**Kick-off: tracked robot car for school rental**

A firm that rents coding kits to primary schools wants a small tracked robot car, programmed through a BBC micro:bit card. Each car meets a new class every week. It gets pushed by hand, held while running and driven into table legs. We build 2,000 a year.

The car must:
- run at 0.2 m/s or more on a level floor, turn on the spot on short carpet and climb a 10° ramp
- follow black 19 mm tape on a white floor
- measure the distance ahead, and look 90° to either side
- pass over mat edges 6 mm high
- bear a hand leaning on its middle with 40 N
- survive both tracks being held for 10 s with everything switched on, and a cell put in the wrong way round
- run for an hour on one charge
- fit a tray pocket 175 mm wide, 165 mm long and 140 mm high, and weigh no more than 0.75 kg
- let the firm's depot change a track in 15 minutes with hand tools
- have a friendly face, since the youngest users are eight.

The firm already owns these, and they must fit:
- micro:bit cards, 51.6 mm wide and 1.6 mm thick, 40 edge contacts at 1.27 mm
- protected 18650 cells, 3.7 V, 2,200 mAh, 18.4 mm across and 65 to 68.5 mm long
- HC-SR04 ranging modules, board 45 x 20 mm, two cans 16 mm across and 26 mm apart
- micro USB chargers, 5 V 2 A.

Works cost is to stay under €55, without card, cell and ranging module.

We are a sheet metal and electronics assembly shop. There is money for one injection mould, no more, and our press brake makes plain straight bends only.

---

**What the tracks have to deliver**

1. I size everything at the limit of 0.75 kg, or 7.4 N.
   - The ramp needs 7.4 × sin 10° = 1.3 N.
   - Turning on carpet, with friction of 0.6, 91 mm of track on the floor and 132 mm between tracks, needs 0.6 × 7.4 × 91 / 4 / 132 = 0.76 N per track if the weight is spread evenly. With no rollers between the wheels it rests mostly under them, which takes up to 0.6 × 7.4 × 83.6 / 2 / 132 = 1.4 N.
   - On a sprocket of 23.1 mm pitch radius that is 0.015 N m per motor on the ramp and 0.018 to 0.032 N m in the turn.
   - A leaning hand puts (40 + 7.4) / 4 = 11.8 N on each wheel.

**Two motors that don't fit end to end**

2. Each track gets its own motor, so the car steers by the difference in speed. One motor with a steering gearbox would need clutches or a differential, which costs more than a second motor.

3. I choose 25 mm metal gear motors, 45:1. Small plastic ones are cheaper, but children will push this car with its power off and turn the gears backwards. How long metal ones stand that is to be tested. The motors give 0.05 N m rated and 0.095 N m stalled on their 4.6 V supply.

4. A motor is 51.8 mm long plus 3.5 mm of solder tags. Two on one axis need 110.6 mm inside the box. That would make the car about 177 mm wide, and the tray allows 175. So the right motor sits at the rear and the left one at the front, 83.6 mm apart, each with an idler at the other end of its track. The box is then 95 mm wide.

5. Straight from the 3.7 V cell the motors would turn at 162 × 3.7 / 6 = 100 rpm. Loaded with 0.018 N m, that is 0.19 m/s: too slow, unless the cell is fresh. I boost to 5 V, which leaves 4.6 V behind the motors' diode and gives 124 rpm, or 0.30 m/s unloaded.

**A track that can be repaired**

6. A one-piece rubber belt is scrap after one tear. Pinned links can be replaced singly, and 82 per car make 164,000 a year. This is where the one mould goes. The links are black PA6, pitch 7.6 mm, 41 to a track. Stainless pins of 1.2 mm join them.

7. Each wheel is two 2 mm aluminium discs, 14 mm apart, with 19 teeth. They are laser cut from the box's sheet and need no tooling. A tooth passes through a 3.0 mm window in the link and pushes on a barrel. The barrel must rise 3.1 mm to jump it. The arms beside the windows are 0.3 mm from the discs and guide the track sideways.

8. Hinge play adds up over 41 links. With bores on the pitch, 0.1 mm per hinge would give 4.1 mm of slack. I set the free bore 0.075 mm short, which leaves 1 mm. The idler's axle sits in a slot with 2 mm of travel inward, for closing the track, and 3 mm outward, which takes up 6 mm of wear in the loop.

**Carrying the wheels outside the box**

9. The drive wheel hangs on the gearbox shaft through a brass coupling. At the gearbox boss the 4 mm shaft sees 11.8 × 18 / 6.28 = 34 MPa, and about 37 MPa where its flat begins; even mild steel yields near 235 MPa. A screw on the shaft's flat takes the torque, and a hexagon carries it into the inner disc.

10. The idler runs on two flanged ball bearings on an M3 screw. The outer bearing is pressed in and locates the wheel. The inner one slides, and a 13.4 mm tube holds it 0.2 mm off its flange, so clamping can't pinch the balls. If the screw alone carried the wheel, it would see 11.8 × 18.5 / 1.34 = 163 MPa at the wall, plus about 110 MPa from 500 N of clamping. Stainless screws yield near 450 MPa.

**One box, one set of posts**

11. The box is 2 mm 5052-H32: a deck with four walls folded down, all plain bends. This alloy takes a 2 mm inside radius without cracking. A moulded body would need a second mould. Four stacks of posts carry the driver board 10 mm above the deck and the bottom plate below it. The front wall has a smile cut into it.

12. The cell lies across the driver board, where it can be changed without tools. The card stands in its socket behind it.

**Seeing the line and looking round**

13. Five infrared sensors stand 13.5 mm apart, closer than the tape is wide, so one is always over it. They look down through windows in the bottom plate, where nothing hangs low enough to be torn off. The sensors themselves aren't in the model yet, only their windows and clip holes.

14. Three fixed ranging modules would also look sideways, but would tie up three of the firm's modules in each car. A 9 g servo turns a single one instead. A 20 g head at 25 mm radius, brought to 500°/s in 0.05 s, needs about 0.002 N m, and the servo stalls at 0.15. The two cans become the eyes of a cat's face in blue polycarbonate. Turned fully sideways, the face clears the cell holder by 5 mm in plan.
   - Acrylic would be brittle, and a face broken on a table leg would have sharp edges. Polycarbonate is a quarter less stiff, 2.35 against 3.2 GPa. With the same 0.12 mm of grip the face goes on its cans with 33 to 55 N, where acrylic takes 45 to 75 N. The face weighs only 0.04 N, but polycarbonate creeps: the grip left against a child's pull is to be worked out.
   - The servo's 20-tooth spline sets the horn in 18° steps, which alone could leave the head 9° askew. So the head's board is screwed to the horn through two slots, in which it turns by 9° each way. With 100 N per screw and a friction of 0.25 it holds 200 × 0.25 × 0.0063 = 0.32 N m when new, twice the servo's stall. The nylon horn creeps under the nuts, so the later clamping force must be measured.
   - Unguarded, the cans would be the foremost part and take the first knock, held by four pins in a socket. As the head turns, their rims reach 35 mm from its axis, or 20.5 mm ahead of the front wall. A bumper of bent 2 mm sheet on that wall reaches 23.5 mm. It is 64 mm wide, and beyond its ends the head never reaches past the wall. Its lower edge is 18 mm up, and the foot of a 10° ramp rises only 8 mm beneath it. Seen from 30° above or more, the smile shows whole behind it. How hard a knock it takes is to be tested.

**Leads**

15. The leads' plugs have 2 mm pitch, and the driver board's sit along its side edges. Motor, servo and line sensor leads go down through a rubber-edged slot in the deck. The ranging module's lead rises behind the servo, with a loop on the deck that pays out as the head turns.

**Making**

- Box, bottom plate, bumper, sprocket discs: laser; only box and bumper are bent; the idlers' bearing seats are reamed; all deburred and anodised.
- Face: milled from polycarbonate sheet with a 1 mm cutter, since a laser chars it.
- Servo plate: laser-cut acrylic.
- Couplings, idler posts, tubes: turned from free-cutting brass.
- Links: moulded, with a slide from each side for the pin bores.
- Pins: headed and knurled from wire.
- Three circuit boards: etched and soldered in house.
- Bought: motors, servo, bearings, standoffs, cell holder, sockets, screws.

**Assembly and service**

1. Fit the bumper to the front wall, the servo posts and board standoffs to the deck, then the motors from below.
2. Screw the discs together in pairs, with two 6 mm rods across the gaps to line up the teeth.
3. Fit couplings and wheels, then the long posts for the bottom plate. Lay each track round its wheels, close it with its last pin, draw the idler out and clamp it.
4. Fit servo, leads, driver board and bottom plate, then the head, cell and card. Drive the servo to the middle of its travel, turn the head straight ahead in its slots and tighten their two screws.

To change a track, take off the bottom plate (four screws), undo the axle nut and the drive wheel's hub screw, and slide both wheels off with the track.

**Check against the brief**

- Speed: 0.24 m/s by calculation at 0.018 N m. Track friction is unknown; 0.2 m/s holds up to 0.031 N m per motor. To be tested.
- Carpet turn and ramp: the turn's 0.032 N m leaves 0.018 of the rated 0.05 for track friction. Hard nylon needs a friction of 0.18 on the ramp, and a smooth one may be too slippery; the links would then need a softer plastic. To be tested.
- Tape: spacing suits it. The sensors look from about 10 mm up, which is far for this type. To be tested.
- Distance ahead: nothing stands in front of the cans. Range to be tested.
- View to both sides: ±90° is the servo's whole travel, and the slots on the horn make up the 9° by which its spline could leave one side short. To be tested.
- Mat edges: clearance is enough, with 7.5 mm under the lowest screw heads and 10 mm under the plate. Whether the tracks grip well enough to climb the edge is to be tested.
- Leaning hand: shaft and axle hold. The side load on the gearbox's sintered bush, and the driver board under the cell, are to be tested.
- Held tracks: about 2.0 A of the 5 V supply's 2.4 A. The motor bridge bears 4 A against 0.44 A but has no thermal cut-out. To be tested.
- Reversed cell: the protection is meant to block it. To be tested.
- One hour: 8.1 Wh at an assumed 4 W gives two hours. To be tested.
- Tray: met; 157 wide, 158 long with the bumper (161 with the rear idler drawn right out), 123 high.
- Mass: about 690 g by estimate, 10 g of it the bumper and its screws. To be weighed.
- Track change: to be timed. Single pins need about 90 N by estimate, so the depot should hold spare tracks ready pinned.
- Face: met.
- Card, cells, module, charger: all fit, the module once the face's eyes are cut to its cans; the holder takes cells of 65 to 68.5 mm. Charging is to be tested.
- Cost: not costed, so €55 isn't shown; parts, labour and mould must be priced before release. Laser-cut sprockets, the single mould and stock motors serve it.

Two weak spots stay open:
- The face grips the cans so closely that its eyes must be cut to suit each lot. I must ask the firm whether it mixes lots; if so, the nibs must give more.
- A rail between 69 and 123 mm above the floor passes over the bumper and meets the head first. If the firm's schools have such rails, which I must ask, the head needs its own guard.

design.py (build123d, millimetres) builds the pieces and their assembly, and ends with product, the parts list, where each made piece names the folder of its shop programs. Its other words: bodies: what moves as one, the first standing still; joins: how the copies of a body hold; joints: a tree, each at 0 in the pose drawn; stops: copies that meet at the end of a range; loops: pins that close a linkage; couples: gears, screws, belts and cables; rolls: how it runs on the floor; cables: drawn only; order: each copy with the way it comes from, and how far; show: about six seconds of the product at work; along: threaded on before the wire is fixed; yearly: how many are made in a year; spec: the ratings, loads, sizes and flows of such a product; drives: what moves each axis; tools: tool points with their payload; tolerances: datums, sizes and fits that matter, by piece. Part 1 of 2:

FILE: design.py
"""Tracked micro:bit robot car. The head looks toward +y; +x is the robot's right."""

import math

from build123d import *


SIDES = (-1, 1)  # left, right
STANDING = (Align.CENTER, Align.CENTER, Align.MIN)
HANGING = (Align.CENTER, Align.CENTER, Align.MAX)
SHEET = 2  # box, bottom plate and sprocket discs
PCB = 1.6
CLEAR_M2, CLEAR_M25, CLEAR_M3 = 2.2, 2.9, 3.2
GRIP = 0.04

# Track link: x across, y from the pin of its wide end to that of its narrow end, z toward the tread
PITCH = 7.6
LINK_W = 23.6
BARREL_R = 1.4
LINK_PLAY = 0.2
KNUCKLE_SPLITS = (2, 5.4, 10.2)  # from the middle out, the narrow and the wide end take turns
WEB_T, RIB_W, RIB_H, ARM_DEPTH = 1, 0.8, 1.2, 0.9
V_RIB_WIDE, V_RIB_NARROW = 2.8, 0.7
RIB_DRAFT = 3  # of ribs and arms
ARM_BEVEL, WEB_BEVEL = 0.7, 0.5  # on the wheel's side of the windows: they lead in a tooth that comes 1 off its line
PIP_Y, PIP_D, PIP_H = 3.2, 1.4, 0.3
GROUSER_H, GROUSER_BASE, GROUSER_TIP = 2.7, 2, 1.5
GROUSER_UNDER = BARREL_R + 0.15
GROUSER_NOTCH_X, GROUSER_NOTCH_W, GROUSER_NOTCH_DEPTH, GROUSER_END = 3.2, 1.8, 0.4, 0.9
PIN_D, PIN_L, PIN_HEAD_D, PIN_HEAD_H = 1.2, 23.4, 2, 0.5
PIN_POINT_D, PIN_POINT_L, KNURL_D, KNURL_FROM, KNURL_TO = 0.7, 0.6, 1.33, 0.2, 1.5  # the straight knurl, from under the head
# Bores: the two hubs grip the pin, and the crests of its knurl bite into one ear
HUB_BORE, EAR_BORE, EAR_MOUTH, FREE_BORE = 1.17, 1.25, 0.15, 1.4
EAR_TOLERANCE, KNURL_TOLERANCE = 0.045, 0.016  # plus or minus: the knurl bites at both limits
PIN_SLACK = 0.025  # of each hinge's play this much lies on the pulled side, 1 mm in the whole track
FREE_BORE_Y = PITCH - (FREE_BORE - PIN_D) / 2 + PIN_SLACK  # so a pulled link has the pitch of the teeth
HINGE_BENDS = (-15, 90)  # backward, a grouser meets the next link

# Sprockets and tracks
TEETH, RUN_LINKS = 19, 11
TOOTH_ANGLE = 360 / TEETH
PITCH_R = PITCH / 2 / math.sin(math.pi / TEETH)
TIP_R, TIP_W, FLANK_LEAN = 24.8, 1.2, 17
SEAT_R, SEAT_PLAY = 1.5, 0.02  # at the foot of each flank, where a barrel lies
ROOT_R = PITCH_R - BARREL_R - SEAT_PLAY
FLANK_OFFSET = TIP_W / 2 * math.cos(math.radians(FLANK_LEAN)) + TIP_R * math.sin(math.radians(FLANK_LEAN))  # of a flank's line from the axis
SEAT_ANGLE = math.degrees(math.asin((FLANK_OFFSET + SEAT_R) / (ROOT_R + SEAT_R))) - FLANK_LEAN  # from a tooth's middle to its seat
SEAT_SHIFT = TOOTH_ANGLE / 2 - SEAT_ANGLE  # and from there to the middle of the gap
HUB_R, RIM_R, SPOKE_W, HUB_BLEND_R, RIM_BLEND_R = 9, 18, 5.4, 3, 1.5
SPOKE_ANGLES = (90, 210, 330)
SPACER_R, SPACER_L = 9, 14
SPACER_RADII = (SPACER_R - 0.5, SPACER_R, SPACER_R)  # by the odd one, two discs screw together only with their teeth in line
WHEELBASE = RUN_LINKS * PITCH
AXLE_Z = 25.5
TRACK_X = 66
INNER_DISC_X, OUTER_DISC_X = TRACK_X - SPACER_L / 2 - SHEET, TRACK_X + SPACER_L / 2
DRIVE_TURN = {-1: -4, 1: 10}
IDLER_TURN = {-1: 0, 1: 0}

# Chassis box and bottom plate
BOX_W, BOX_L, BOX_H, BEND_R = 95, 133, 33.5, 2
DECK_Z = 47
DECK_W, DECK_L = BOX_W - 2 * (BEND_R + SHEET), BOX_L - 2 * (BEND_R + SHEET)
WALL_X = BOX_W / 2
POST_L = 33  # long posts between deck and bottom plate
FLOOR_Z = DECK_Z - SHEET - POST_L
PLATE_W, PLATE_L, PLATE_R = 95, 134, 3
SPARE_DECK_HOLES = [(s * x, y) for s in SIDES for x, y in ((14.5, -57), (30, 40.5), (30, 50.5))]
CABLE_SLOT_Y, CABLE_SLOT_L, CABLE_SLOT_W = -12, 44, 14  # under the driver board
EDGING_T, EDGING_LIP = 0.6, 1.5
LEAD_NOTCH_W, LEAD_NOTCH_Y = 5, 60.4  # ends one thickness short of the front bend
REAR_HOLES_Z, REAR_HOLES_PITCH = 29.5, (8, 17)
SPARE_MOTOR_Z, SPARE_SCREWS_Y, SPARE_SCREWS_PITCH = 27.5, -2, 17
SPARE_MOTOR_HOLES = ((-11.5, 4), (-21.5, 7))  # y, diameter
SIDE_SLOT_Y, SIDE_SLOT_L, SIDE_SLOT_W = 8.5, 8, 4.5
TENSION_IN, TENSION_OUT = 2, 3  # slot of the idler's axle: inward to close the track, outward for scatter and wear
EYE_X, EYE_Z, EYE_D, NOSE_Z, NOSE_D = 9, 32, 5, 28, 8
SMILE_X, SMILE_Z, CHIN_Z, SMILE_W = 13, 28, 19.5, 2
BROW_HALF, BROW_Z, BROW_RISE, BROW_W = 4.3, 36.6, 1.6, 1.6

# Bumper on the front wall
BUMPER_Y, BUMPER_W = 90, 64  # its front; the turning head reaches y = 87, and beyond the bumper's ends not past the wall
BUMPER_Z, BUMPER_H, BUMPER_FEET_W, BUMPER_SCREWS = 18, 12, 86, 76

# Gear motor 25GA-370
GEARBOX_D, GEARBOX_L, CAN_D, CAN_L = 24.4, 21, 24.4, 30.8
MOTOR_BOSS_D, MOTOR_BOSS_H, MOTOR_SCREWS, MOTOR_THREAD_L = 7, 2.5, 17, 5
SHAFT_D, SHAFT_L, SHAFT_FLAT, SHAFT_FLAT_L = 4, 12, 1.5, 8
MOTOR_TAG_PITCH, MOTOR_TAG_L = 17, 3.5

# Coupling and idler axle
COUPLING_AF, COUPLING_X, NECK_D, NECK_L = 10, 48.5, 9, 7.5
COUPLING_L = OUTER_DISC_X - COUPLING_X
COUPLING_BORE_DEPTH = WALL_X - SHEET + SHAFT_L - COUPLING_X  # its floor stops on the shaft's end, so its face clears the motor's boss
COUPLING_THREAD_L, COUPLING_TAP_DRILL_DEPTH = 6, 8.5
SET_SCREW_D, SET_SCREW_AT, SET_SCREW_L = 2.5, 3.7, 4
HEX_PLAY = 0.3
LEAD_IN = 0.3
BEARING_BORE, BEARING_D, BEARING_W, FLANGE_D, FLANGE_T = 3, 8, 3, 9.2, 0.6  # MF83ZZ
BEARING_RACE_D = 5.8
BEARING_SEAT_D, BEARING_SLIDE_D = 7.99, 8.02  # the outer bearing is pressed home and locates the wheel; the inner one slides
BEARING_FLOAT = 0.2  # the tube stops the sliding one this far short of its flange, more than discs and spacers stray
WASHER_T = 0.5  # one on each side of the wall's slot
IDLER_POST_AF, IDLER_POST_X = 5, WALL_X + WASHER_T
INNER_BEARING_X = INNER_DISC_X - FLANGE_T - BEARING_FLOAT
IDLER_POST_L = INNER_BEARING_X - IDLER_POST_X
TUBE_D, TUBE_BORE = 5, 3.2
TUBE_L = SPACER_L + 2 * (SHEET + FLANGE_T - BEARING_W) + BEARING_FLOAT

# Driver board and what stands on it
STANDOFF_AF, STANDOFF_L, STUD_L, STANDOFF_THREAD_L = 4.7, 10, 6, 6
BOARD_W, BOARD_REAR, BOARD_FRONT, BOARD_R = 85, -62, 26.5, 2
BOARD_Z = DECK_Z + STANDOFF_L
BOARD_TOP = BOARD_Z + PCB
BOARD_HOLES = [(s * x, y) for x, y in ((25.5, -58.5), (32, 23)) for s in SIDES]
BOARD_HOLE_D = 2.7
HOLDER_Y, HOLDER_L, HOLDER_W, HOLDER_H, HOLDER_WALL = 9, 77, 20.8, 21.5, 1.6
HOLDER_STEPS = ((12, 7), (13, 10.8), (23.5, 10.8), (27.5, 14.8), (HOLDER_L / 2 - HOLDER_WALL, 14.8))  # its sides: x, height
CELL_D, CELL_L, CELL_H, CELL_BUTTON_D, CELL_BUTTON_H = 18.4, 68, 11.3, 6.6, 1.2
CONTACT_T, CONTACT_W, CONTACT_ROOT, CONTACT_H, CONTACT_PRELOAD = 0.25, 6, 0.8, 16.5, 0.3
CONTACT_FREE_GAP = 64  # between the leaves of the empty holder: each presses a 65 mm cell with 2 N and this one with 8 N
HOLDER_PIN_X, HOLDER_PIN_HOLE = HOLDER_L / 2 - HOLDER_WALL - CONTACT_T / 2, 1.8
CARD_Y, CARD_W, CARD_H, CARD_R = -48.2, 51.6, 42, 3  # BBC micro:bit edge connector
CARD_RINGS, RING_H, RING_HOLE, RING_D = (-21.6, -11.4, 0, 11.4, 21.6), 7.6, 4, 5.6
BUTTON_X, BUTTON_H, MATRIX_H, MATRIX_PITCH = 19.8, 21, 19.8, 3.9
CARD_SOCKET_L, CARD_SOCKET_W, CARD_SOCKET_H, CARD_DEPTH = 55, 6, 8, 4.6
CARD_EARS_L, CARD_EARS_W, CARD_EARS_H, CARD_TAB = 60.5, 7.4, 4.8, (0.8, 4.6, 1)
CARD_CONTACTS, CARD_PITCH, CARD_TAIL_Y = 40, 1.27, 3.9
USB_X, USB_W, USB_L, USB_H = -35, 7.5, 5, 2.6  # micro USB B
SWITCH_AT, SWITCH_L, SWITCH_W, SWITCH_H, SWITCH_TRAVEL, SWITCH_PIN_PITCH = (35, -56.3), 9, 3.6, 3.5, 2, 2.5
SWITCH_SKIN, LEVER_W, LEVER_H = 0.3, 1.5, 2

# JST PH plugs and sockets
PH_PITCH, PH_DEPTH, PH_H, PH_WALL = 2, 6, 5.5, 0.7
PLUG_L, PLUG_IN, PLUG_T = 6.8, 5.2, 4.1
PH_MOUTH_X = BOARD_W / 2 - 0.8
EDGE_SOCKETS = {"M1": (-1, -40.5, 2), "M2": (-1, -31.1, 2), "M3": (-1, -19.7, 4), "M4": (-1, -6.3, 4),
                "P1": (1, -38.3, 3), "P2": (1, -25.9, 4), "P3": (1, -9.5, 7)}  # side, y, ways
WIRE_D = 1

# Line sensor board
LINE_Y, LINE_L, LINE_W, LINE_SPACER_L = 58.5, 84, 11, 5
LINE_Z = FLOOR_Z + LINE_SPACER_L
LINE_HOLES = [(s * 38, LINE_Y) for s in SIDES]
LINE_TAB_X, LINE_TAB_W, LINE_TAB_REAR = 24, 22, 44
LINE_EYES = [(k * 13.5, LINE_Y) for k in range(-2, 3)]
LINE_WINDOW = (11.2, 7)
EYE_CLIP_D, EYE_CLIP_PITCH = 2.5, 3.8  # TCRT5000

# Servo SG90, its plate and posts
PAN_Y = 52
SERVO_L, SERVO_W, SERVO_UP, SERVO_DOWN, SERVO_AXIS = 22.8, 12.2, 6.8, 15.9, 6.1
SERVO_EARS_L, SERVO_EAR_T, SERVO_SCREWS = 32.3, 2.5, 27.8
COLLAR_D, COLLAR_H, GEAR_COVER_D = 11.6, 4, 5.6
SPLINE_D, SPLINE_H, SPLINE_TEETH = 4.8, 3.2, 20
SERVO_MID = SERVO_AXIS - SERVO_L / 2
SERVO_Y = PAN_Y + SERVO_MID
SERVO_POST_L, SERVO_POSTS = 12.5, [(s * 12.7, SERVO_Y + t * 9.5) for s in SIDES for t in SIDES]
SERVO_PLATE_W, SERVO_PLATE_L, SERVO_PLATE_T, SERVO_PLATE_R = 32, 35, 3, 3
SERVO_PLAY, SERVO_NOTCH_W, SERVO_NOTCH_L = 0.3, 3.8, 1.4  # the notch lets the servo's lead through the plate
SERVO_Z = DECK_Z + SERVO_POST_L + SERVO_PLATE_T
HORN_L, HORN_HUB_D, HORN_T, HORN_TOP, HORN_SCREW_X, HORN_SCREW_HOLE = 24, 7.2, 1.6, 15.6, 6.3, 1.7

# Head
ADAPTER_W, ADAPTER_L, ADAPTER_R, ADAPTER_BORE, ADAPTER_SCREW_HOLE = 31, 30, 7, 4.5, 1.9
HEAD_TRIM = 180 / SPLINE_TEETH  # degrees each way on the horn: half a step of its spline
ADAPTER_Z = SERVO_Z + HORN_TOP
ADAPTER_TOP = ADAPTER_Z + PCB
ADAPTER_SOCKET_Y, HEADER_Y = -10, 9.8  # from the pan axis
HEADER_PITCH, HEADER_H, HEADER_PIN, HEADER_REACH = 2.54, 8.5, 0.64, 4.2
SONAR_W, SONAR_H, SONAR_CAN_D, SONAR_CAN_L, SONAR_CAN_X = 45, 20, 16, 12.4, 13  # HC-SR04
SONAR_Y, SONAR_Z = PAN_Y + HEADER_Y + HEADER_REACH, ADAPTER_TOP + HEADER_H + SONAR_H / 2
SONAR_PINS_H = 1.6 - SONAR_H / 2
CRYSTAL_L, CRYSTAL_W, CRYSTAL_H, CRYSTAL_AT = 10.2, 3.8, 3.5, 7.3
FACE_T, FACE_GAP = 2, 1.8
EYE_PLAY, NIB_GRIP = 0.4, 0.12  # on the diameter of each lot's cans: the plate goes on with 33 to 55 N
NIB_R, NIB_ANGLES = 1.5, (155, 320, 350)  # one below the thin web at the crystal's slot, two on the cheek, which gives
EAR_TIP, BROW_CORNER, CHEEK, JAW, CHIN = (15.2, 25.4), (7.8, 12.9), (26.9, 1), (26.5, -14.5), (0, -29.5)
WHISKERS, WHISKER_W = (((17.5, -14.4), (29.5, -10.4)), ((16, -19.6), (28, -16))), 2
CAT_NOSE_AT, CAT_NOSE, LIP_W = -13.3, (5.8, 3), 1.5
CAT_LIP = ((0, -18.4), (4, -20), (8, -18.4))


# ---------------------------------------------------------------- made pieces

def deck_cutouts():
    """Seen from above."""
    with BuildSketch() as cutouts:
        with Locations(*BOARD_HOLES, *SERVO_POSTS, *SPARE_DECK_HOLES):
            Circle(CLEAR_M25 / 2)
        with Locations((0, CABLE_SLOT_Y)):
            SlotOverall(CABLE_SLOT_L, CABLE_SLOT_W)
        with Locations((0, SERVO_Y)):
            RectangleRounded(SERVO_W + 1, SERVO_L + 1, 1)
        with Locations((0, LEAD_NOTCH_Y)):
            RectangleRounded(LEAD_NOTCH_W, 2 * LEAD_NOTCH_W, 1.5, align=(Align.CENTER, Align.MAX))
    return cutouts.sketch


def side_cutouts(side):
    """In y and z. The right motor is at the rear, the left one at the front."""
    with BuildSketch() as cutouts:
        with Locations((-side * WHEELBASE / 2, AXLE_Z)):
            Circle(MOTOR_BOSS_D / 2 + 0.1)
            with GridLocations(MOTOR_SCREWS, 0, 2, 1):
                Circle(CLEAR_M3 / 2)
        with Locations((side * (WHEELBASE + TENSION_OUT - TENSION_IN) / 2, AXLE_Z)):
            SlotCenterToCenter(TENSION_IN + TENSION_OUT, CLEAR_M3)
        with Locations((SPARE_SCREWS_Y, SPARE_MOTOR_Z)):
            with GridLocations(0, SPARE_SCREWS_PITCH, 1, 2):
                Circle(CLEAR_M25 / 2)
        for y, d in SPARE_MOTOR_HOLES:
            with Locations((y, SPARE_MOTOR_Z)):
                Circle(d / 2)
        with Locations((SIDE_SLOT_Y, SPARE_MOTOR_Z)):
            SlotOverall(SIDE_SLOT_L, SIDE_SLOT_W)
    return cutouts.sketch


def front_cutouts():
    """The smiling face and the bumper's screw holes, in x and z."""
    with BuildSketch() as cutouts:
        with Locations((0, NOSE_Z)):
            Circle(NOSE_D / 2)
        SlotArc(Edge.make_three_point_arc((-SMILE_X, SMILE_Z), (0, CHIN_Z), (SMILE_X, SMILE_Z)), SMILE_W)
        with Locations((0, BUMPER_Z + BUMPER_H / 2)):
            with GridLocations(BUMPER_SCREWS, 0, 2, 1):
                Circle(CLEAR_M25 / 2)
        for x in (-EYE_X, EYE_X):
            with Locations((x, EYE_Z)):
                Circle(EYE_D / 2)
            SlotArc(Edge.make_three_point_arc((x - BROW_HALF, BROW_Z), (x, BROW_Z + BROW_RISE), (x + BROW_HALF, BROW_Z)), BROW_W)
    return cutouts.sketch


def rear_cutouts():
    """In x and z."""
    with BuildSketch() as cutouts:
        with Locations((0, REAR_HOLES_Z)):
            with GridLocations(*REAR_HOLES_PITCH, 3, 2):
                Circle(CLEAR_M25 / 2)
    return cutouts.sketch


def make_chassis_box():
    with BuildPart() as box:
        for plane, across, along in ((Plane.XZ, BOX_W, DECK_L), (Plane.YZ, BOX_L, DECK_W)):
            with BuildSketch(plane) as channel:
                with Locations((0, DECK_Z - BOX_H)):
                    Rectangle(across, BOX_H, align=(Align.CENTER, Align.MIN))
                    Rectangle(across - 2 * SHEET, BOX_H - SHEET, align=(Align.CENTER, Align.MIN), mode=Mode.SUBTRACT)
                fillet(channel.vertices().group_by(Axis.Y)[1], BEND_R)
                fillet(channel.vertices().group_by(Axis.Y)[-1], BEND_R + SHEET)
            extrude(amount=along / 2, both=True)
        extrude(Plane.XY.offset(DECK_Z) * deck_cutouts(), amount=SHEET, dir=(0, 0, -1), mode=Mode.SUBTRACT)
        for side in SIDES:
            extrude(Plane.YZ.offset(side * WALL_X) * side_cutouts(side), amount=SHEET, dir=(-side, 0, 0), mode=Mode.SUBTRACT)
        extrude(Plane.XZ.offset(-BOX_L / 2) * front_cutouts(), amount=SHEET, dir=(0, -1, 0), mode=Mode.SUBTRACT)
        extrude(Plane.XZ.offset(BOX_L / 2) * rear_cutouts(), amount=SHEET, dir=(0, 1, 0), mode=Mode.SUBTRACT)
    return box.part


def make_bottom_plate():
    with BuildPart() as plate:
        with BuildSketch():
            RectangleRounded(PLATE_W, PLATE_L, PLATE_R)
            with Locations(*BOARD_HOLES, *LINE_HOLES):
                Circle(CLEAR_M25 / 2, mode=Mode.SUBTRACT)
            with Locations(*LINE_EYES):
                RectangleRounded(*LINE_WINDOW, 1, mode=Mode.SUBTRACT)
        extrude(amount=SHEET)
    return plate.part


def make_bumper():
    """A strip bent to a hat, whose feet lie on the front wall."""
    arm, foot, wall = BUMPER_W / 2, BUMPER_FEET_W / 2, BOX_L / 2
    half = [(arm - SHEET, BUMPER_Y - SHEET), (arm - SHEET, wall), (foot, wall), (foot, wall + SHEET), (arm, wall + SHEET), (arm, BUMPER_Y)]
    with BuildPart() as bumper:
        with BuildSketch() as hat:
            Polygon(*half, *[(-x, y) for x, y in half[::-1]], align=None)
            for level, radius in ((wall, BEND_R + SHEET), (wall + SHEET, BEND_R), (BUMPER_Y - SHEET, BEND_R), (BUMPER_Y, BEND_R + SHEET)):
                fillet([v for v in hat.vertices() if abs(v.Y - level) < 0.01 and abs(v.X) < arm + 0.01], radius)
        extrude(amount=BUMPER_H)
        ends = bumper.edges().filter_by(Axis.Y).group_by(Axis.X)
        fillet([*ends[0], *ends[-1]], 3)
        with BuildSketch(Plane.XZ):
            with Locations((0, BUMPER_H / 2)):
                with GridLocations(BUMPER_SCREWS, 0, 2, 1):
                    Circle(CLEAR_M25 / 2)
        extrude(amount=-BUMPER_Y, mode=Mode.SUBTRACT)
    return bumper.part


def sprocket_outline():
    """Teeth, windows and spacer holes, which all discs share. The middle of a gap lies on +y."""
    tip = Vector(TIP_W / 2, TIP_R)
    seat = Vector(0, ROOT_R + SEAT_R).rotate(Axis.Z, -SEAT_ANGLE)
    flank_foot = seat - Vector(SEAT_R, 0).rotate(Axis.Z, FLANK_LEAN)
    seat_foot = Vector(0, ROOT_R).rotate(Axis.Z, -SEAT_ANGLE)
    across = lambda p: Vector(-p.X, p.Y)
    with BuildSketch() as disc:
        with BuildLine():
            for k in range(TEETH):
                turned = lambda p, more=0: p.rotate(Axis.Z, (k + more + 0.5) * TOOTH_ANGLE)
                RadiusArc(turned(seat_foot), turned(flank_foot), SEAT_R)
                Polyline(*map(turned, (flank_foot, tip, across(tip), across(flank_foot))))
                RadiusArc(turned(across(flank_foot)), turned(across(seat_foot)), SEAT_R)
                RadiusArc(turned(across(seat_foot)), turned(seat_foot, 1), -ROOT_R)
        make_face()
        with BuildSketch(mode=Mode.SUBTRACT) as windows:  # three sectors between hub, rim and spokes
            Circle(RIM_R)
            Circle(HUB_R, mode=Mode.SUBTRACT)
            with PolarLocations(RIM_R, len(SPOKE_ANGLES), SPOKE_ANGLES[0]):
                Rectangle(2 * RIM_R, SPOKE_W, mode=Mode.SUBTRACT)
            for ring, blend in ((HUB_R, HUB_BLEND_R), (RIM_R, RIM_BLEND_R)):
                fillet([v for v in windows.vertices() if abs(Vector(v).length - ring) < 0.01], blend)
        with Locations(*[Vector(r, 0).rotate(Axis.Z, angle) for r, angle in zip(SPACER_RADII, SPOKE_ANGLES)]):
            Circle(BOARD_HOLE_D / 2, mode=Mode.SUBTRACT)
    return disc.sketch


def bearing_disc(seat_d):
    """The bearing's flange lies on top."""
    with BuildPart() as disc:
        extrude(sprocket_outline(), amount=SHEET)
        with Locations((0, 0, SHEET)):
            CounterSinkHole(seat_d / 2, BEARING_D / 2 + LEAD_IN, counter_sink_angle=90)
    return disc.part


def make_idler_disc():
    return bearing_disc(BEARING_SEAT_D)  # N7 seat of the MF83 bearing


def make_inner_idler_disc():
    return bearing_disc(BEARING_SLIDE_D)  # G7 seat of the MF83 bearing


def make_outer_drive_disc():
    with BuildPart() as disc:
        extrude(sprocket_outline(), amount=SHEET)
        Hole(CLEAR_M3 / 2)
    return disc.part


def make_inner_drive_disc():
    with BuildPart() as disc:
        extrude(sprocket_outline(), amount=SHEET)
        with BuildSketch() as socket:  # takes the coupling's torque
            RegularPolygon((COUPLING_AF + HEX_PLAY) / 2, 6, major_radius=False)
            fillet(socket.vertices(), 0.3)
        extrude(amount=SHEET, mode=Mode.SUBTRACT)
    return disc.part


def hexagon_bar(across_flats, length):
    """Along z, a flat toward y, the corners turned off at both ends."""
    corner_r = across_flats / math.sqrt(3)
    with BuildPart() as bar:
        Cylinder(corner_r + 0.1, length, align=STANDING)
        chamfer(bar.edges().filter_by(GeomType.CIRCLE), corner_r + 0.1 - across_flats / 2 + 0.1)
        with BuildSketch():
            RegularPolygon(corner_r, 6)
        extrude(amount=length, mode=Mode.INTERSECT)
    return bar.part


def drilled_bore(d, depth, mouth=LEAD_IN):
    """From z = 0 up: lead-in, bore and the drill's point."""
    with BuildPart() as bore:
        with BuildSketch(Plane.XZ):
            Polygon((0, 0), (d / 2 + mouth, 0), (d / 2, mouth), (d / 2, depth), (0, depth + 0.3 * d), align=None)
        revolve(axis=Axis.Z)
    return bore.part


def make_coupling():
    with BuildPart() as coupling:
        add(hexagon_bar(COUPLING_AF, COUPLING_L))
        with BuildSketch(Plane.XZ):  # round neck, which runs out into the hexagon
            Polygon((NECK_D / 2 - LEAD_IN, 0), (NECK_D / 2, LEAD_IN), (NECK_D / 2, NECK_L), (NECK_D / 2 + 2, NECK_L + 2), (NECK_D / 2 + 2, 0), align=None)
        revolve(axis=Axis.Z, mode=Mode.SUBTRACT)
        with Locations(Rot(180, 0, 0)):  # H7 for the motor's 4 mm D shaft
            CounterSinkHole(SHAFT_D / 2, SHAFT_D / 2 + LEAD_IN, COUPLING_BORE_DEPTH, counter_sink_angle=90)
        with Locations((0, 0, COUPLING_L)):
            Hole(3 / 2, COUPLING_THREAD_L)
        with Locations(Location((0, 0, COUPLING_L), (180, 0, 0))):
            add(drilled_bore(2.5, COUPLING_TAP_DRILL_DEPTH, 0.45), mode=Mode.SUBTRACT)
        with BuildSketch(Plane.XZ):
            with Locations((0, SET_SCREW_AT)):
                Circle(SET_SCREW_D / 2)
        extrude(amount=COUPLING_AF, mode=Mode.SUBTRACT)
    return coupling.part


def make_idler_post():
    with BuildPart() as post:
        add(hexagon_bar(IDLER_POST_AF, IDLER_POST_L))
        Hole(3 / 2)  # M3 right through
    return post.part


def make_distance_tube():
    with BuildPart() as tube:
        Cylinder(TUBE_D / 2, TUBE_L, align=STANDING)
        chamfer(tube.edges().filter_by(GeomType.CIRCLE), LEAD_IN)
        Hole(TUBE_BORE / 2)
    return tube.part


def knuckle_spans():
    """x from and to of the wide end's knuckles, and of the narrow end's."""
    inner, middle, outer = KNUCKLE_SPLITS
    gap = LINK_PLAY / 2
    both = lambda a, b: [(a, b), (-b, -a)]
    wide = both(inner + gap, middle - gap) + both(outer + gap, LINK_W / 2)
    narrow = both(middle + gap, outer - gap) + [(gap - inner, inner - gap)]
    return wide, narrow


def pin_seat():
    """Half of the wide end's bore, from the middle along +x: it steps up between hub and ear, and has a lead-in."""
    step, end = sum(KNUCKLE_SPLITS[1:]) / 2, LINK_W / 2
    with BuildPart() as bore:
        with BuildSketch():
            Polygon((0, 0), (end, 0), (end, EAR_BORE / 2 + EAR_MOUTH), (end - EAR_MOUTH, EAR_BORE / 2), (step, EAR_BORE / 2),
                    (step, HUB_BORE / 2), (0, HUB_BORE / 2), align=None)
        revolve(axis=Axis.X)
    return bore.part


def make_track_link():
    wide, narrow = knuckle_spans()
    (hub_in, hub_out), _, (ear_in, ear_out), _ = wide
    (barrel_in, barrel_out), _, (_, nose) = narrow
    clear = BARREL_R + LINK_PLAY  # of the neighbours' barrels
    web_edge, arm_in = barrel_in + RIB_W, barrel_out - RIB_W
    with BuildPart() as link:
        with BuildSketch(Plane.XY.offset(-WEB_T / 2)):  # web
            Polygon((0, clear), (hub_in, clear), (hub_in, 0), (hub_out, 0), (hub_out, clear), (web_edge, clear),
                    (web_edge, PITCH), (barrel_in, PITCH), (barrel_in, PITCH - clear), (nose, PITCH - clear), (nose, PITCH), (0, PITCH), align=None)
            mirror(about=Plane.YZ)
        extrude(amount=WEB_T)
        with BuildSketch(Plane.XZ):  # its bevels
            Polygon((web_edge - WEB_BEVEL, -WEB_T / 2), (web_edge, -WEB_T / 2), (web_edge, 0), align=None)
            mirror(about=Plane.YZ)
        extrude(amount=PITCH, both=True, mode=Mode.SUBTRACT)
        with BuildSketch(Plane.XY.offset(WEB_T / 2)):  # ribs beside the windows, and the V
            Polygon((barrel_in, clear), (web_edge, clear), (web_edge, PITCH), (barrel_in, PITCH), align=None)
            Polygon((V_RIB_WIDE - RIB_W, clear), (V_RIB_WIDE, clear), (V_RIB_NARROW, PITCH), (0, PITCH), (0, PITCH - 2.4), (0.6, PITCH - 2.4), align=None)
            mirror(about=Plane.YZ)
        extrude(amount=RIB_H - WEB_T / 2, dir=(0, 0, 1), taper=RIB_DRAFT)
        with Locations((0, PIP_Y, WEB_T / 2)):  # a pip in the V
            Cone(PIP_D / 2, PIP_D / 2 - 0.1, PIP_H, align=STANDING)
        with BuildPart():  # arms, which narrow both ways from the parting
            for z, bevel in ((RIB_H, 0), (-ARM_DEPTH, ARM_BEVEL)):
                draft = abs(z) * math.tan(math.radians(RIB_DRAFT))
                for level, inside, outside in ((0, 0, 0), (z, max(bevel, draft), draft)):
                    with BuildSketch(Plane.XY.offset(level)):
                        Polygon((ear_in + inside, 0), (ear_out - outside, 0), (ear_out - outside, clear), (barrel_out - outside, PITCH - clear),
                                (barrel_out - outside, PITCH), (arm_in + inside, PITCH), (arm_in + inside, PITCH - 2 * clear), (ear_in + inside, clear), align=None)
                loft(ruled=True)
            mirror(about=Plane.YZ)
        for start, end in narrow:
            with BuildSketch(Plane.YZ.offset(start)):
                with Locations((PITCH, 0)):
                    Circle(BARREL_R)
            extrude(amount=end - start)
        for start, end in wide:  # each carries the grouser
            with BuildSketch(Plane.YZ.offset(start)):
                Circle(BARREL_R)
                Rectangle(GROUSER_BASE, GROUSER_UNDER, align=(Align.CENTER, Align.MIN))
            extrude(amount=end - start)
        with BuildPart() as grouser:
            with BuildSketch(Plane.YZ):
                Polygon((-GROUSER_BASE / 2, GROUSER_UNDER), (GROUSER_BASE / 2, GROUSER_UNDER), (GROUSER_TIP / 2, GROUSER_H), (-GROUSER_TIP / 2, GROUSER_H), align=None)
            extrude(amount=LINK_W / 2, both=True)
            with BuildSketch(Plane.XZ):  # rounded ends and two notches
                with BuildLine():
                    crest = (ear_out - 2 * GROUSER_END, GROUSER_H)
                    Polyline(crest, (0, GROUSER_H), (0, 0), (ear_out, 0), (ear_out, GROUSER_H - GROUSER_END))
                    TangentArc(crest, (ear_out, GROUSER_H - GROUSER_END), tangent=(1, 0))
                make_face()
                with Locations((GROUSER_NOTCH_X, GROUSER_H)):
                    Trapezoid(GROUSER_NOTCH_W, GROUSER_NOTCH_DEPTH, 60, rotation=180, align=(Align.CENTER, Align.MIN), mode=Mode.SUBTRACT)
                mirror(about=Plane.YZ)
            extrude(amount=GROUSER_BASE, both=True, mode=Mode.INTERSECT)
        with Locations(Rot(0, 0, 0), Rot(0, 0, 180)):
            add(pin_seat(), mode=Mode.SUBTRACT)
        with BuildSketch(Plane.YZ):
            with Locations((FREE_BORE_Y, 0)):
                Circle(FREE_BORE / 2)
        extrude(amount=LINK_W, both=True, mode=Mode.SUBTRACT)
    return link.part


def make_track_pin():
    with BuildPart() as pin:
        Cylinder(PIN_D / 2, PIN_L - PIN_POINT_L, align=HANGING)
        with Locations((0, 0, -PIN_L)):
            Cone(PIN_POINT_D / 2, PIN_D / 2, PIN_POINT_L, align=STANDING)
        with Locations((0, 0, -KNURL_FROM)):  # over the knurl's crests
            Cylinder(KNURL_D / 2, KNURL_TO - KNURL_FROM, align=HANGING)
        Cylinder(PIN_HEAD_D / 2, PIN_HEAD_H, align=STANDING)
        fillet(pin.edges().sort_by(Axis.Z)[-1], PIN_HEAD_H / 2)
    return pin.part


def make_servo_plate():
    with BuildPart() as plate:
        with BuildSketch():
            RectangleRounded(SERVO_PLATE_W, SERVO_PLATE_L, SERVO_PLATE_R)
            RectangleRounded(SERVO_W + 0.4, SERVO_L + SERVO_PLAY, 0.5, mode=Mode.SUBTRACT)  # SG90 case
            with Locations((0, (SERVO_L + SERVO_PLAY) / 2)):  # under the front ear, and open into its screw's hole
                RectangleRounded(SERVO_NOTCH_W, 2 * SERVO_NOTCH_L, 0.5, mode=Mode.SUBTRACT)
            Rectangle(CLEAR_M2, SERVO_SCREWS / 2, align=(Align.CENTER, Align.MIN), mode=Mode.SUBTRACT)
            with GridLocations(0, SERVO_SCREWS, 1, 2):
                Circle(CLEAR_M2 / 2, mode=Mode.SUBTRACT)
            with Locations(*[(x, y - SERVO_Y) for x, y in SERVO_POSTS]):
                Circle(BOARD_HOLE_D / 2, mode=Mode.SUBTRACT)
        extrude(amount=SERVO_PLATE_T)
    return plate.part


def make_head_plate():
    """The cat's face; its origin lies between the eyes."""
    flip = lambda p: (-p[0], p[1])
    with BuildPart() as plate:
        with BuildSketch() as cat:
            with BuildLine():
                ThreePointArc(flip(JAW), CHIN, JAW)
                ThreePointArc(JAW, CHEEK, EAR_TIP)
                Polyline(EAR_TIP, BROW_CORNER, flip(BROW_CORNER), flip(EAR_TIP))
                ThreePointArc(flip(EAR_TIP), flip(CHEEK), flip(JAW))
            make_face()
            fillet([v for v in cat.vertices() if abs(v.Y - BROW_CORNER[1]) < 0.01], 4.5)
            fillet(cat.vertices().group_by(Axis.Y)[-1], 0.6)
            with GridLocations(2 * SONAR_CAN_X, 0, 2, 1):  # HC-SR04 cans
                Circle((SONAR_CAN_D + EYE_PLAY) / 2, mode=Mode.SUBTRACT)
            nibs = [Vector(SONAR_CAN_X, 0) + Vector((SONAR_CAN_D - NIB_GRIP) / 2 + NIB_R, 0).rotate(Axis.Z, angle) for angle in NIB_ANGLES]
            with Locations(*[(s * nib.X, nib.Y) for nib in nibs for s in SIDES]):
                Circle(NIB_R)
            with Locations((0, CRYSTAL_AT)):
                SlotOverall(CRYSTAL_L + 0.5, CRYSTAL_W + 0.4, mode=Mode.SUBTRACT)
            with BuildSketch(mode=Mode.SUBTRACT):  # whiskers, nose and lips
                for root, tip in WHISKERS:
                    SlotCenterPoint((Vector(root) + Vector(tip)) / 2, tip, WHISKER_W)
                SlotArc(Edge.make_three_point_arc(*CAT_LIP), LIP_W)
                mirror(about=Plane.YZ)
                with Locations((0, CAT_NOSE_AT)):
                    SlotOverall(*CAT_NOSE)
                    Rectangle(WHISKER_W, CAT_NOSE_AT - CAT_LIP[0][1], align=(Align.CENTER, Align.MAX))
        extrude(amount=FACE_T)
    return plate.part


def make_driver_board():
    with BuildPart() as board:
        with BuildSketch():
            with Locations((0, (BOARD_FRONT + BOARD_REAR) / 2)):
                RectangleRounded(BOARD_W, BOARD_FRONT - BOARD_REAR, BOARD_R)
            with Locations(*BOARD_HOLES):
                Circle(BOARD_HOLE_D / 2, mode=Mode.SUBTRACT)
            with Locations(*[(s * HOLDER_PIN_X, HOLDER_Y) for s in SIDES]):
                Circle(HOLDER_PIN_HOLE / 2, mode=Mode.SUBTRACT)
        extrude(amount=PCB)
    return board.part


def make_adapter_board():
    with BuildPart() as board:
        with BuildSketch():
            RectangleRounded(ADAPTER_W, ADAPTER_L, ADAPTER_R)
            Circle(ADAPTER_BORE / 2, mode=Mode.SUBTRACT)  # lets a driver reach the horn's screw
            with GridLocations(2 * HORN_SCREW_X, 0, 2, 1):
                SlotCenterToCenter(2 * HORN_SCREW_X * math.sin(math.radians(HEAD_TRIM)), ADAPTER_SCREW_HOLE, rotation=90, mode=Mode.SUBTRACT)
            with Locations((0, HEADER_Y)):
                with GridLocations(HEADER_PITCH, 0, 4, 1):
                    Circle(0.5, mode=Mode.SUBTRACT)
            with Locations((0, ADAPTER_SOCKET_Y)):
                with GridLocations(PH_PITCH, 0, 4, 1):
                    Circle(0.375, mode=Mode.SUBTRACT)
        extrude(amount=PCB)
    return board.part


def make_line_board():
    """A strip ahead of the left motor, with a tab for its socket"""
    with BuildPart() as board:
        with BuildSketch() as outline:
            with Locations((0, LINE_Y)):
                Rectangle(LINE_L, LINE_W)
            with Locations((LINE_TAB_X, LINE_TAB_REAR)):
                Rectangle(LINE_TAB_W, LINE_Y - LINE_TAB_REAR, align=(Align.CENTER, Align.MIN))
            fillet(outline.vertices(), 1)
            with Locations(*LINE_HOLES):
                Circle(BOARD_HOLE_D / 2, mode=Mode.SUBTRACT)
            with Locations(*LINE_EYES):
                with GridLocations(0, EYE_CLIP_PITCH, 1, 2):
                    Circle(EYE_CLIP_D / 2, mode=Mode.SUBTRACT)
        extrude(amount=PCB)
    return board.part


# ---------------------------------------------------------------- bought: fasteners

def screw_shank(d, length):
    with BuildPart() as shank:
        Cylinder(d / 2, length, align=HANGING)
        chamfer(shank.edges().sort_by(Axis.Z)[0], 0.12 * d)
    return shank.part


def make_socket_screw(d, length):
    """ISO 4762."""
    head_d, key = {2.5: (4.5, 2), 3: (5.5, 2.5)}[d]
    with BuildPart() as screw:
        Cylinder(head_d / 2, d, align=STANDING)
        chamfer(screw.edges().sort_by(Axis.Z)[-1], 0.1 * d)
        with BuildSketch(Plane.XY.offset(d)):
            RegularPolygon(key / 2, 6, major_radius=False)
        extrude(amount=-0.55 * d, mode=Mode.SUBTRACT)
        add(screw_shank(d, length))
    return screw.part


def make_motor_screw():
    """ISO 7380, M3 x 5."""
    with BuildPart() as screw:
        with BuildSketch(Plane.XZ):
            with BuildLine():
                Polyline((1.2, 1.65), (0, 1.65), (0, 0), (2.85, 0), (2.85, 0.25))
                RadiusArc((2.85, 0.25), (1.2, 1.65), -3)
            make_face()
        revolve(axis=Axis.Z)
        with BuildSketch(Plane.XY.offset(1.65)):
            RegularPolygon(1, 6, major_radius=False)
        extrude(amount=-1.1, mode=Mode.SUBTRACT)
        add(screw_shank(3, 5))
    return screw.part


def make_pan_screw(d, length, head_d, head_h):
    with BuildPart() as screw:
        Cylinder(head_d / 2, head_h, align=STANDING)
        fillet(screw.edges().sort_by(Axis.Z)[-1], 0.55 * head_h)
        with BuildSketch(Plane.XY.offset(head_h)):
            Rectangle(0.55 * head_d, 0.12 * head_d)
            Rectangle(0.12 * head_d, 0.55 * head_d)
        extrude(amount=-0.6 * head_h, mode=Mode.SUBTRACT)
        add(screw_shank(d, length))
    return screw.part


def make_nut(d, across_flats, height):
    with BuildPart() as nut:
        add(hexagon_bar(across_flats, height))
        Hole(d / 2)
    return nut.part


def make_lock_nut():
    """ISO 10511, M3."""
    with BuildPart() as nut:
        Cylinder(2.6, 4, align=STANDING)
        fillet(nut.edges().sort_by(Axis.Z)[-1], 0.4)
        add(hexagon_bar(5.5, 2.4))
        Hole(3 / 2)
    return nut.part


def make_sleeve(bore, outside, length):
    with BuildPart() as sleeve:
        Cylinder(outside / 2, length, align=STANDING)
        Hole(bore / 2)
    return sleeve.part


def make_standoff(length):
    """M2.5 in both ends."""
    with BuildPart() as standoff:
        add(hexagon_bar(STANDOFF_AF, length))
        with Locations((0, 0, STANDOFF_THREAD_L), (0, 0, length)):
            Cylinder(2.5 / 2, STANDOFF_THREAD_L, align=HANGING, mode=Mode.SUBTRACT)
    return standoff.part


def make_board_standoff():
    """M2.5: its stud goes through the deck into a long post."""
    with BuildPart() as standoff:
        add(hexagon_bar(STANDOFF_AF, STANDOFF_L))
        with Locations((0, 0, STANDOFF_L)):
            Hole(2.5 / 2, STANDOFF_THREAD_L)
        add(screw_shank(2.5, STUD_L))
    return standoff.part


def make_edging():
    """A U strip round the deck's cable slot."""
    with BuildPart() as edging:
        with BuildSketch(Plane.XY.offset(-EDGING_T)):
            SlotOverall(CABLE_SLOT_L + 2 * EDGING_LIP, CABLE_SLOT_W + 2 * EDGING_LIP)
            SlotOverall(CABLE_SLOT_L - 2 * EDGING_T, CABLE_SLOT_W - 2 * EDGING_T, mode=Mode.SUBTRACT)
        extrude(amount=SHEET + 2 * EDGING_T)
        fillet(edging.edges().filter_by(Plane.XY), EDGING_T / 2 - 0.05)
        with BuildSketch():
            SlotOverall(CABLE_SLOT_L + 4 * EDGING_LIP, CABLE_SLOT_W + 4 * EDGING_LIP)
            SlotOverall(CABLE_SLOT_L, CABLE_SLOT_W, mode=Mode.SUBTRACT)
        extrude(amount=SHEET, mode=Mode.SUBTRACT)
    return edging.part


def make_bearing_inner_ring():
    return make_sleeve(BEARING_BORE, BEARING_RACE_D - 0.1, BEARING_W)


def make_bearing_outer_ring():
    with BuildPart() as ring:
        Cylinder(BEARING_D / 2, BEARING_W, align=STANDING)
        Cylinder(FLANGE_D / 2, FLANGE_T, align=STANDING)
        Hole(BEARING_RACE_D / 2)
    return ring.part


# ---------------------------------------------------------------- bought: drives

def make_motor_case():
    """Its face lies on z = 0."""
    back = -GEARBOX_L - CAN_L
    with BuildPart() as case:
        for top, d, length in ((0, GEARBOX_D, GEARBOX_L), (-GEARBOX_L, CAN_D, CAN_L)):
            with BuildPart() as drum:
                with Locations((0, 0, top)):
                    Cylinder(d / 2, length, align=HANGING)
                chamfer(drum.edges().filter_by(GeomType.CIRCLE), 0.5)
        Cylinder(MOTOR_BOSS_D / 2, MOTOR_BOSS_H, align=STANDING)
        with Locations((0, 0, back)):
            Cylinder(3.2, 1.7, align=HANGING)  # rear bush
            with GridLocations(MOTOR_TAG_PITCH, 0, 2, 1):
                Box(0.5, 2, MOTOR_TAG_L, align=HANGING)  # solder tags
        with GridLocations(MOTOR_SCREWS, 0, 2, 1):
            Cylinder(3 / 2, MOTOR_THREAD_L, align=HANGING, mode=Mode.SUBTRACT)
        with Locations((0, 0, MOTOR_BOSS_H)):
            Hole(SHAFT_D / 2 + 0.02, MOTOR_BOSS_H + 6)
    return case.part


def make_motor_shaft():
    with BuildPart() as shaft:
        with Locations((0, 0, SHAFT_L)):
            Cylinder(SHAFT_D / 2 - 0.01, SHAFT_L + 5.9, align=HANGING)
        chamfer(shaft.edges().sort_by(Axis.Z)[-1], LEAD_IN)
        with Locations((0, -SHAFT_FLAT, SHAFT_L)):
            Box(SHAFT_D, 1, SHAFT_FLAT_L, align=(Align.CENTER, Align.MAX, Align.MAX), mode=Mode.SUBTRACT)
    return shaft.part


def make_servo_case():
    """The ears' underside lies on z = 0, the output on the z axis."""
    with BuildPart() as case:
        with BuildSketch(Plane.XY.offset(-SERVO_DOWN)):
            with Locations((0, SERVO_MID)):
                RectangleRounded(SERVO_W, SERVO_L, 0.6)
        extrude(amount=SERVO_DOWN + SERVO_UP)
        for z in (3.6, -10.2):  # seams of lid and floor
            with BuildSketch(Plane.XY.offset(z)):
                with Locations((0, SERVO_MID)):
                    Rectangle(SERVO_W + 1, SERVO_L + 1)
                    Rectangle(SERVO_W - 0.5, SERVO_L - 0.5, mode=Mode.SUBTRACT)
            extrude(amount=0.25, mode=Mode.SUBTRACT)
        with BuildSketch():
            with Locations((0, SERVO_MID)):
                RectangleRounded(SERVO_W, SERVO_EARS_L, 1)
                with GridLocations(0, SERVO_SCREWS, 1, 2):
                    Circle(CLEAR_M2 / 2, mode=Mode.SUBTRACT)
        extrude(amount=SERVO_EAR_T)
        with BuildSketch(Plane.XY.offset(SERVO_UP)):
            Circle(COLLAR_D / 2)
            with Locations((0, -COLLAR_D / 2 - 0.6)):
                Circle(GEAR_COVER_D / 2)
        extrude(amount=COLLAR_H)
        with Locations((0, 0, SERVO_UP + COLLAR_H)):
            Hole(SPLINE_D / 2 + 0.05, 3)
        with Locations((0, SERVO_AXIS, 4.5 - SERVO_DOWN)):  # where the lead comes out
            Box(3 * WIRE_D + 1, 4, WIRE_D + 1.4, mode=Mode.SUBTRACT)
    return case.part


def spline_section():
    with BuildSketch() as section:
        Polygon(*[Vector(SPLINE_D / 2 - 0.2 * (k % 2), 0).rotate(Axis.Z, k * 180 / SPLINE_TEETH) for k in range(2 * SPLINE_TEETH)], align=None)
    return section.sketch

def make_servo_output():
    foot = SERVO_UP + COLLAR_H
    with BuildPart() as output:
        with Locations((0, 0, foot)):
            Cylinder(SPLINE_D / 2, 2.9, align=HANGING)
        extrude(Plane.XY.offset(foot) * spline_section(), amount=SPLINE_H)
        with Locations((0, 0, foot + SPLINE_H)):
            Hole(2 / 2, 4.5)
    return output.part


def make_servo_horn():
    foot = SERVO_UP + COLLAR_H
    with BuildPart() as horn:
        with BuildSketch(Plane.XY.offset(HORN_TOP)):
            Polygon((-HORN_L / 2, -2), (0, -3), (HORN_L / 2, -2), (HORN_L / 2, 2), (0, 3), (-HORN_L / 2, 2), align=None)
            with GridLocations(HORN_L, 0, 2, 1):
                Circle(2)
            with Locations(*[(s * (HORN_SCREW_X + 2.8 * k), 0) for s in SIDES for k in range(3)]):
                Circle(0.65, mode=Mode.SUBTRACT)
            with GridLocations(2 * HORN_SCREW_X, 0, 2, 1):  # the two inner holes are drilled out for M1.6
                Circle(HORN_SCREW_HOLE / 2, mode=Mode.SUBTRACT)
        extrude(amount=-HORN_T)
        with Locations((0, 0, HORN_TOP)):
            Cylinder(HORN_HUB_D / 2, HORN_TOP - foot - 0.5, align=HANGING)
            CounterBoreHole(CLEAR_M2 / 2, 2.2, 0.6)
        extrude(Plane.XY.offset(foot) * spline_section(), amount=SPLINE_H, mode=Mode.SUBTRACT)
    return horn.part


# ---------------------------------------------------------------- bought: on the driver board

def make_cell_holder():
    inside = HOLDER_L - 2 * HOLDER_WALL
    with BuildPart() as holder:
        with BuildSketch(Plane.XZ) as sides:  # stepped, with a round shoulder and a blend into each end
            Polygon((0, 0), (HOLDER_L / 2, 0), (HOLDER_L / 2, HOLDER_H), (inside / 2, HOLDER_H), *HOLDER_STEPS[::-1], (0, HOLDER_STEPS[0][1]), align=None)
            for corner, radius in ((HOLDER_STEPS[1], 3), (HOLDER_STEPS[-1], 2)):
                fillet(sides.vertices().sort_by_distance(corner)[0], radius)
            mirror(about=Plane.YZ)
        extrude(amount=HOLDER_W / 2, both=True)
        with BuildSketch(Plane.YZ):  # the cell's bed, whose lips close over its middle
            with Locations((0, CELL_H)):
                Circle(CELL_D / 2 + 0.03)
                Rectangle(CELL_D - 0.6, HOLDER_H, align=(Align.CENTER, Align.MIN))
        extrude(amount=inside / 2, both=True, mode=Mode.SUBTRACT)
        with BuildSketch(Plane.YZ):  # the ends dip between two horns
            with Locations((0, HOLDER_H)):
                Trapezoid(HOLDER_W - 6, 0.8, 30, rotation=180, align=(Align.CENTER, Align.MIN))
        extrude(amount=HOLDER_L, both=True, mode=Mode.SUBTRACT)
        for side in SIDES:
            with BuildSketch(Plane.YZ.offset(side * HOLDER_L / 2)):  # a sunk panel in each end, with a stud and a rib
                Rectangle(10, HOLDER_H - 3, align=(Align.CENTER, Align.MIN))
                with Locations((0, HOLDER_H - 6.5)):
                    Circle(1.8, mode=Mode.SUBTRACT)
                Rectangle(3.6, 9.5, align=(Align.CENTER, Align.MIN), mode=Mode.SUBTRACT)
            extrude(amount=0.5, both=True, mode=Mode.SUBTRACT)
            with Locations((side * (inside / 2 - 3), 0, CONTACT_ROOT)):  # room for the leaf
                Box(6, CONTACT_W + 0.6, CELL_H, align=STANDING, mode=Mode.SUBTRACT)
            with Locations((side * HOLDER_PIN_X, 0, 0)):  # the contact is pressed into this slit
                Box(CONTACT_T, CONTACT_W - GRIP, CONTACT_ROOT, align=STANDING, mode=Mode.SUBTRACT)
    return holder.part


def make_cell_contact():
    """A leaf that leans from the floor to the cell and curls back as a lead-in. It is drawn pushed back from CONTACT_FREE_GAP."""
    back, front = HOLDER_PIN_X, CELL_L / 2 - CONTACT_PRELOAD + CONTACT_T / 2
    with BuildPart() as contact:
        with BuildSketch(Plane.XZ):
            with BuildLine():
                foot = Line((back, 0), (back, CONTACT_ROOT))
                bend = JernArc(foot @ 1, foot % 1, 1.5, 30)
                leaf = TangentArc(bend @ 1, (front, CELL_H), tangent=bend % 1)
                TangentArc(leaf @ 1, (back - 0.9, CONTACT_H), tangent=leaf % 1)
            trace(line_width=CONTACT_T)
        extrude(amount=CONTACT_W / 2, both=True)
        with Locations((back, 0, 0)):  # solder leg
            Box(CONTACT_T, 1.4, PCB + 1.2, align=HANGING)
    return contact.part


def make_cell():
    """Its plus button points to +z."""
    with BuildPart() as cell:
        with Locations((0, 0, -CELL_L / 2)):
            Cylinder(CELL_D / 2, CELL_L - CELL_BUTTON_H, align=STANDING)
        fillet(cell.edges().filter_by(GeomType.CIRCLE), 1)
        with Locations((0, 0, CELL_L / 2 - 4.8)):  # the can's crimp
            Torus(CELL_D / 2 + 0.9, 1.2, mode=Mode.SUBTRACT)
        with Locations((0, 0, CELL_L / 2)):
            Cylinder(CELL_BUTTON_D / 2, CELL_BUTTON_H, align=HANGING)
    return cell.part


def card_tails():
    """x and y of the socket's solder tails, contact 1 first."""
    return [((k - (CARD_CONTACTS - 1) / 2) * CARD_PITCH, CARD_TAIL_Y * (-1) ** (k + 1)) for k in range(CARD_CONTACTS)]


def make_card_socket():
    with BuildPart() as socket:
        Box(CARD_SOCKET_L, CARD_SOCKET_W, CARD_SOCKET_H, align=STANDING)
        ear = (CARD_EARS_L - CARD_SOCKET_L) / 2
        with GridLocations(CARD_EARS_L - ear, 0, 2, 1):
            Box(ear, CARD_EARS_W, CARD_EARS_H, align=STANDING)
        with Locations((0, 0, CARD_EARS_H)):
            with GridLocations(CARD_EARS_L - ear, 0, 2, 1):
                Box(*CARD_TAB, align=HANGING, mode=Mode.SUBTRACT)
        with Locations((0, 0, CARD_SOCKET_H)):
            Box(CARD_W + 0.2, PCB - GRIP, CARD_DEPTH, align=HANGING, mode=Mode.SUBTRACT)
        chamfer(socket.faces().sort_by(Axis.Z)[-1].inner_wires()[0].edges(), 0.6)
    return socket.part


def make_card_socket_tails():
    with BuildPart() as tails:
        with Locations(*card_tails()):
            Box(0.5, 2 * CARD_TAIL_Y - CARD_SOCKET_W, 0.4, align=STANDING)
        with Locations((0, 0, CARD_EARS_H - CARD_TAB[2])):  # the hold-downs in its ears
            with GridLocations((CARD_EARS_L + CARD_SOCKET_L) / 2, 0, 2, 1):
                Box(*CARD_TAB, align=STANDING)
    return tails.part


def make_usb_socket():
    """Its mouth lies on y = 0 and faces -y."""
    with BuildPart() as socket:
        with BuildSketch(Plane.XZ) as shell:
            Rectangle(USB_W, USB_H, align=(Align.CENTER, Align.MIN))
            chamfer(shell.vertices().group_by(Axis.Y)[0], 1)
            fillet(shell.vertices().group_by(Axis.Y)[-1], 0.5)
        extrude(amount=-USB_L)
        with BuildSketch(Plane.XZ):
            add(offset(shell.sketch_local, -0.3, mode=Mode.PRIVATE))
            with Locations((0, 1.6)):
                Rectangle(5, 0.6, mode=Mode.SUBTRACT)
        extrude(amount=-3.6, mode=Mode.SUBTRACT)
        with Locations((0, 2, USB_H)):  # latch windows
            with GridLocations(4.6, 0, 2, 1):
                Box(0.7, 1.2, 0.3, align=HANGING, mode=Mode.SUBTRACT)
    return socket.part


def make_switch_body():
    with BuildPart() as body:
        Box(SWITCH_L - 2 * SWITCH_SKIN, SWITCH_W, SWITCH_H - SWITCH_SKIN, align=STANDING)
        with Locations((0, 0, SWITCH_H)):
            Box(LEVER_W + SWITCH_TRAVEL, LEVER_W + 0.1, 1.5, align=HANGING, mode=Mode.SUBTRACT)
    return body.part


def make_switch_metal():
    """The frame over its body, and its three legs."""
    with BuildPart() as metal:
        Box(SWITCH_L, SWITCH_W, SWITCH_H, align=STANDING)
        Box(SWITCH_L - 2 * SWITCH_SKIN, SWITCH_W, SWITCH_H - SWITCH_SKIN, align=STANDING, mode=Mode.SUBTRACT)
        Box(LEVER_W + SWITCH_TRAVEL + 0.2, LEVER_W + 0.3, SWITCH_H, align=STANDING, mode=Mode.SUBTRACT)
        with Locations((0, -SWITCH_W / 2, 0)):
            with GridLocations(SWITCH_PIN_PITCH, 0, 3, 1):
                Box(0.6, 2.4, 0.4, align=(Align.CENTER, Align.MAX, Align.MIN))
                Box(0.6, 0.5, 1.6, align=(Align.CENTER, Align.MAX, Align.MIN))
    return metal.part


def make_switch_lever():
    with BuildPart() as lever:
        with Locations((0, 0, SWITCH_H - 1.45)):
            Box(LEVER_W, LEVER_W, 1.45 + LEVER_H, align=STANDING)
    return lever.part


def plug_width(ways):
    return ways * PH_PITCH + 1.8


def ph_shroud(ways, width):
    """Its mouth lies on y = 0 and faces -y; the key's slot is on top."""
    with BuildPart() as shroud:
        Box(width, PH_DEPTH, PH_H, align=(Align.CENTER, Align.MIN, Align.MIN))
        with Locations((0, 0, PH_H / 2)):
            Box(plug_width(ways) - GRIP, 2 * PLUG_IN, PLUG_T, mode=Mode.SUBTRACT)
        with Locations((0, 0, PH_H)):
            Box(plug_width(ways) - 3.2, 2 * 3.5, PH_WALL, align=HANGING, mode=Mode.SUBTRACT)
    return shroud.part


def make_side_socket(ways):
    with BuildPart() as socket:
        add(ph_shroud(ways, plug_width(ways) + 2.1))
        with Locations((0, PH_DEPTH, 0)):
            with GridLocations(PH_PITCH, 0, ways, 1):
                Box(0.5, 2.6, 0.4, align=(Align.CENTER, Align.MIN, Align.MIN))
    return socket.part


def make_upright_socket():
    with BuildPart() as socket:
        add(ph_shroud(4, plug_width(4) + 1.4))
        with Locations((0, PH_DEPTH, PH_H / 2)):
            with GridLocations(PH_PITCH, 0, 4, 1):
                Box(0.5, PCB + 1, 0.5, align=(Align.CENTER, Align.MIN, Align.CENTER))
        with Locations((0, 0, 0)):  # slits beside the latches
            with GridLocations(plug_width(4) - 2, 0, 2, 1):
                Box(0.8, 2 * 4, PH_WALL, align=STANDING, mode=Mode.SUBTRACT)
    return socket.part


def make_plug(ways):
    """As it sits in its socket."""
    back = PLUG_IN - PLUG_L
    with BuildPart() as plug:
        with Locations((0, back, PH_H / 2)):
            Box(plug_width(ways), PLUG_L, PLUG_T, align=(Align.CENTER, Align.MIN, Align.CENTER))
            Box(plug_width(ways) + 1, 0.8, PLUG_T, align=(Align.CENTER, Align.MIN, Align.CENTER))  # finger grip
        with Locations((0, back, PH_H)):
            Box(plug_width(ways) - 3.4, 3.3 - back, PH_WALL, align=(Align.CENTER, Align.MIN, Align.MAX))  # key
        with Locations((0, back, PH_H / 2)):
            with GridLocations(PH_PITCH, 0, ways, 1):
                Box(1.5, 2 * 2.5, 2, mode=Mode.SUBTRACT)
    return plug.part


# ---------------------------------------------------------------- bought: micro:bit, with its lamps toward +z and its edge on y = 0

def make_card():
    with BuildPart() as card:
        with BuildSketch(Plane.XY.offset(-PCB / 2)) as outline:
            Rectangle(CARD_W, CARD_H, align=(Align.CENTER, Align.MIN))
            fillet(outline.vertices().group_by(Axis.Y)[-1], CARD_R)
            chamfer(outline.vertices().group_by(Axis.Y)[0], 1)
            with Locations(*[(x, RING_H) for x in CARD_RINGS]):
                Circle(RING_HOLE / 2 + 0.1, mode=Mode.SUBTRACT)
            with Locations(*[(s * x, y) for s in SIDES for x, y in ((3.5, CARD_H - 2), (2.5, CARD_H - 4.7))]):  # for the USB socket's legs
                Circle(0.45, mode=Mode.SUBTRACT)
        extrude(amount=PCB)
        for x, y, size in ((15.5, 30, 6), (-14, 29, 5), (21, 16.5, 2), (21, 12.5, 2)):  # processors, compass, accelerometer
            with Locations((x, y, -PCB / 2)):
                Box(size, size, 0.9, align=HANGING)
    return card.part


def make_card_pads():
    """The gold test pads on its back."""
    with BuildPart() as pads:
        with BuildSketch(Plane.XY.offset(-PCB / 2)):
            for x, y, across, rows in ((7.2, 36.6, 2, 2), (7.2, 40.4, 1, 1), (-15, 21, 5, 1), (-22, 13.6, 2, 1)):
                with Locations((x, y)):
                    with GridLocations(2.54, 2.54, across, rows):
                        Circle(0.7)
            with Locations((3.2, 33), (-3.2, 33), (10.7, 23), (6, 20.5), (-18, 26.4), (-23, 32), (-23, 26.4), (-24.5, 22), (-23, 19)):
                Circle(0.7)
            with Locations((-24.8, 28.5), (-24.8, 17.5)):
                SlotOverall(3.6, 1.4, rotation=90)
        extrude(amount=-0.1)
    return pads.part
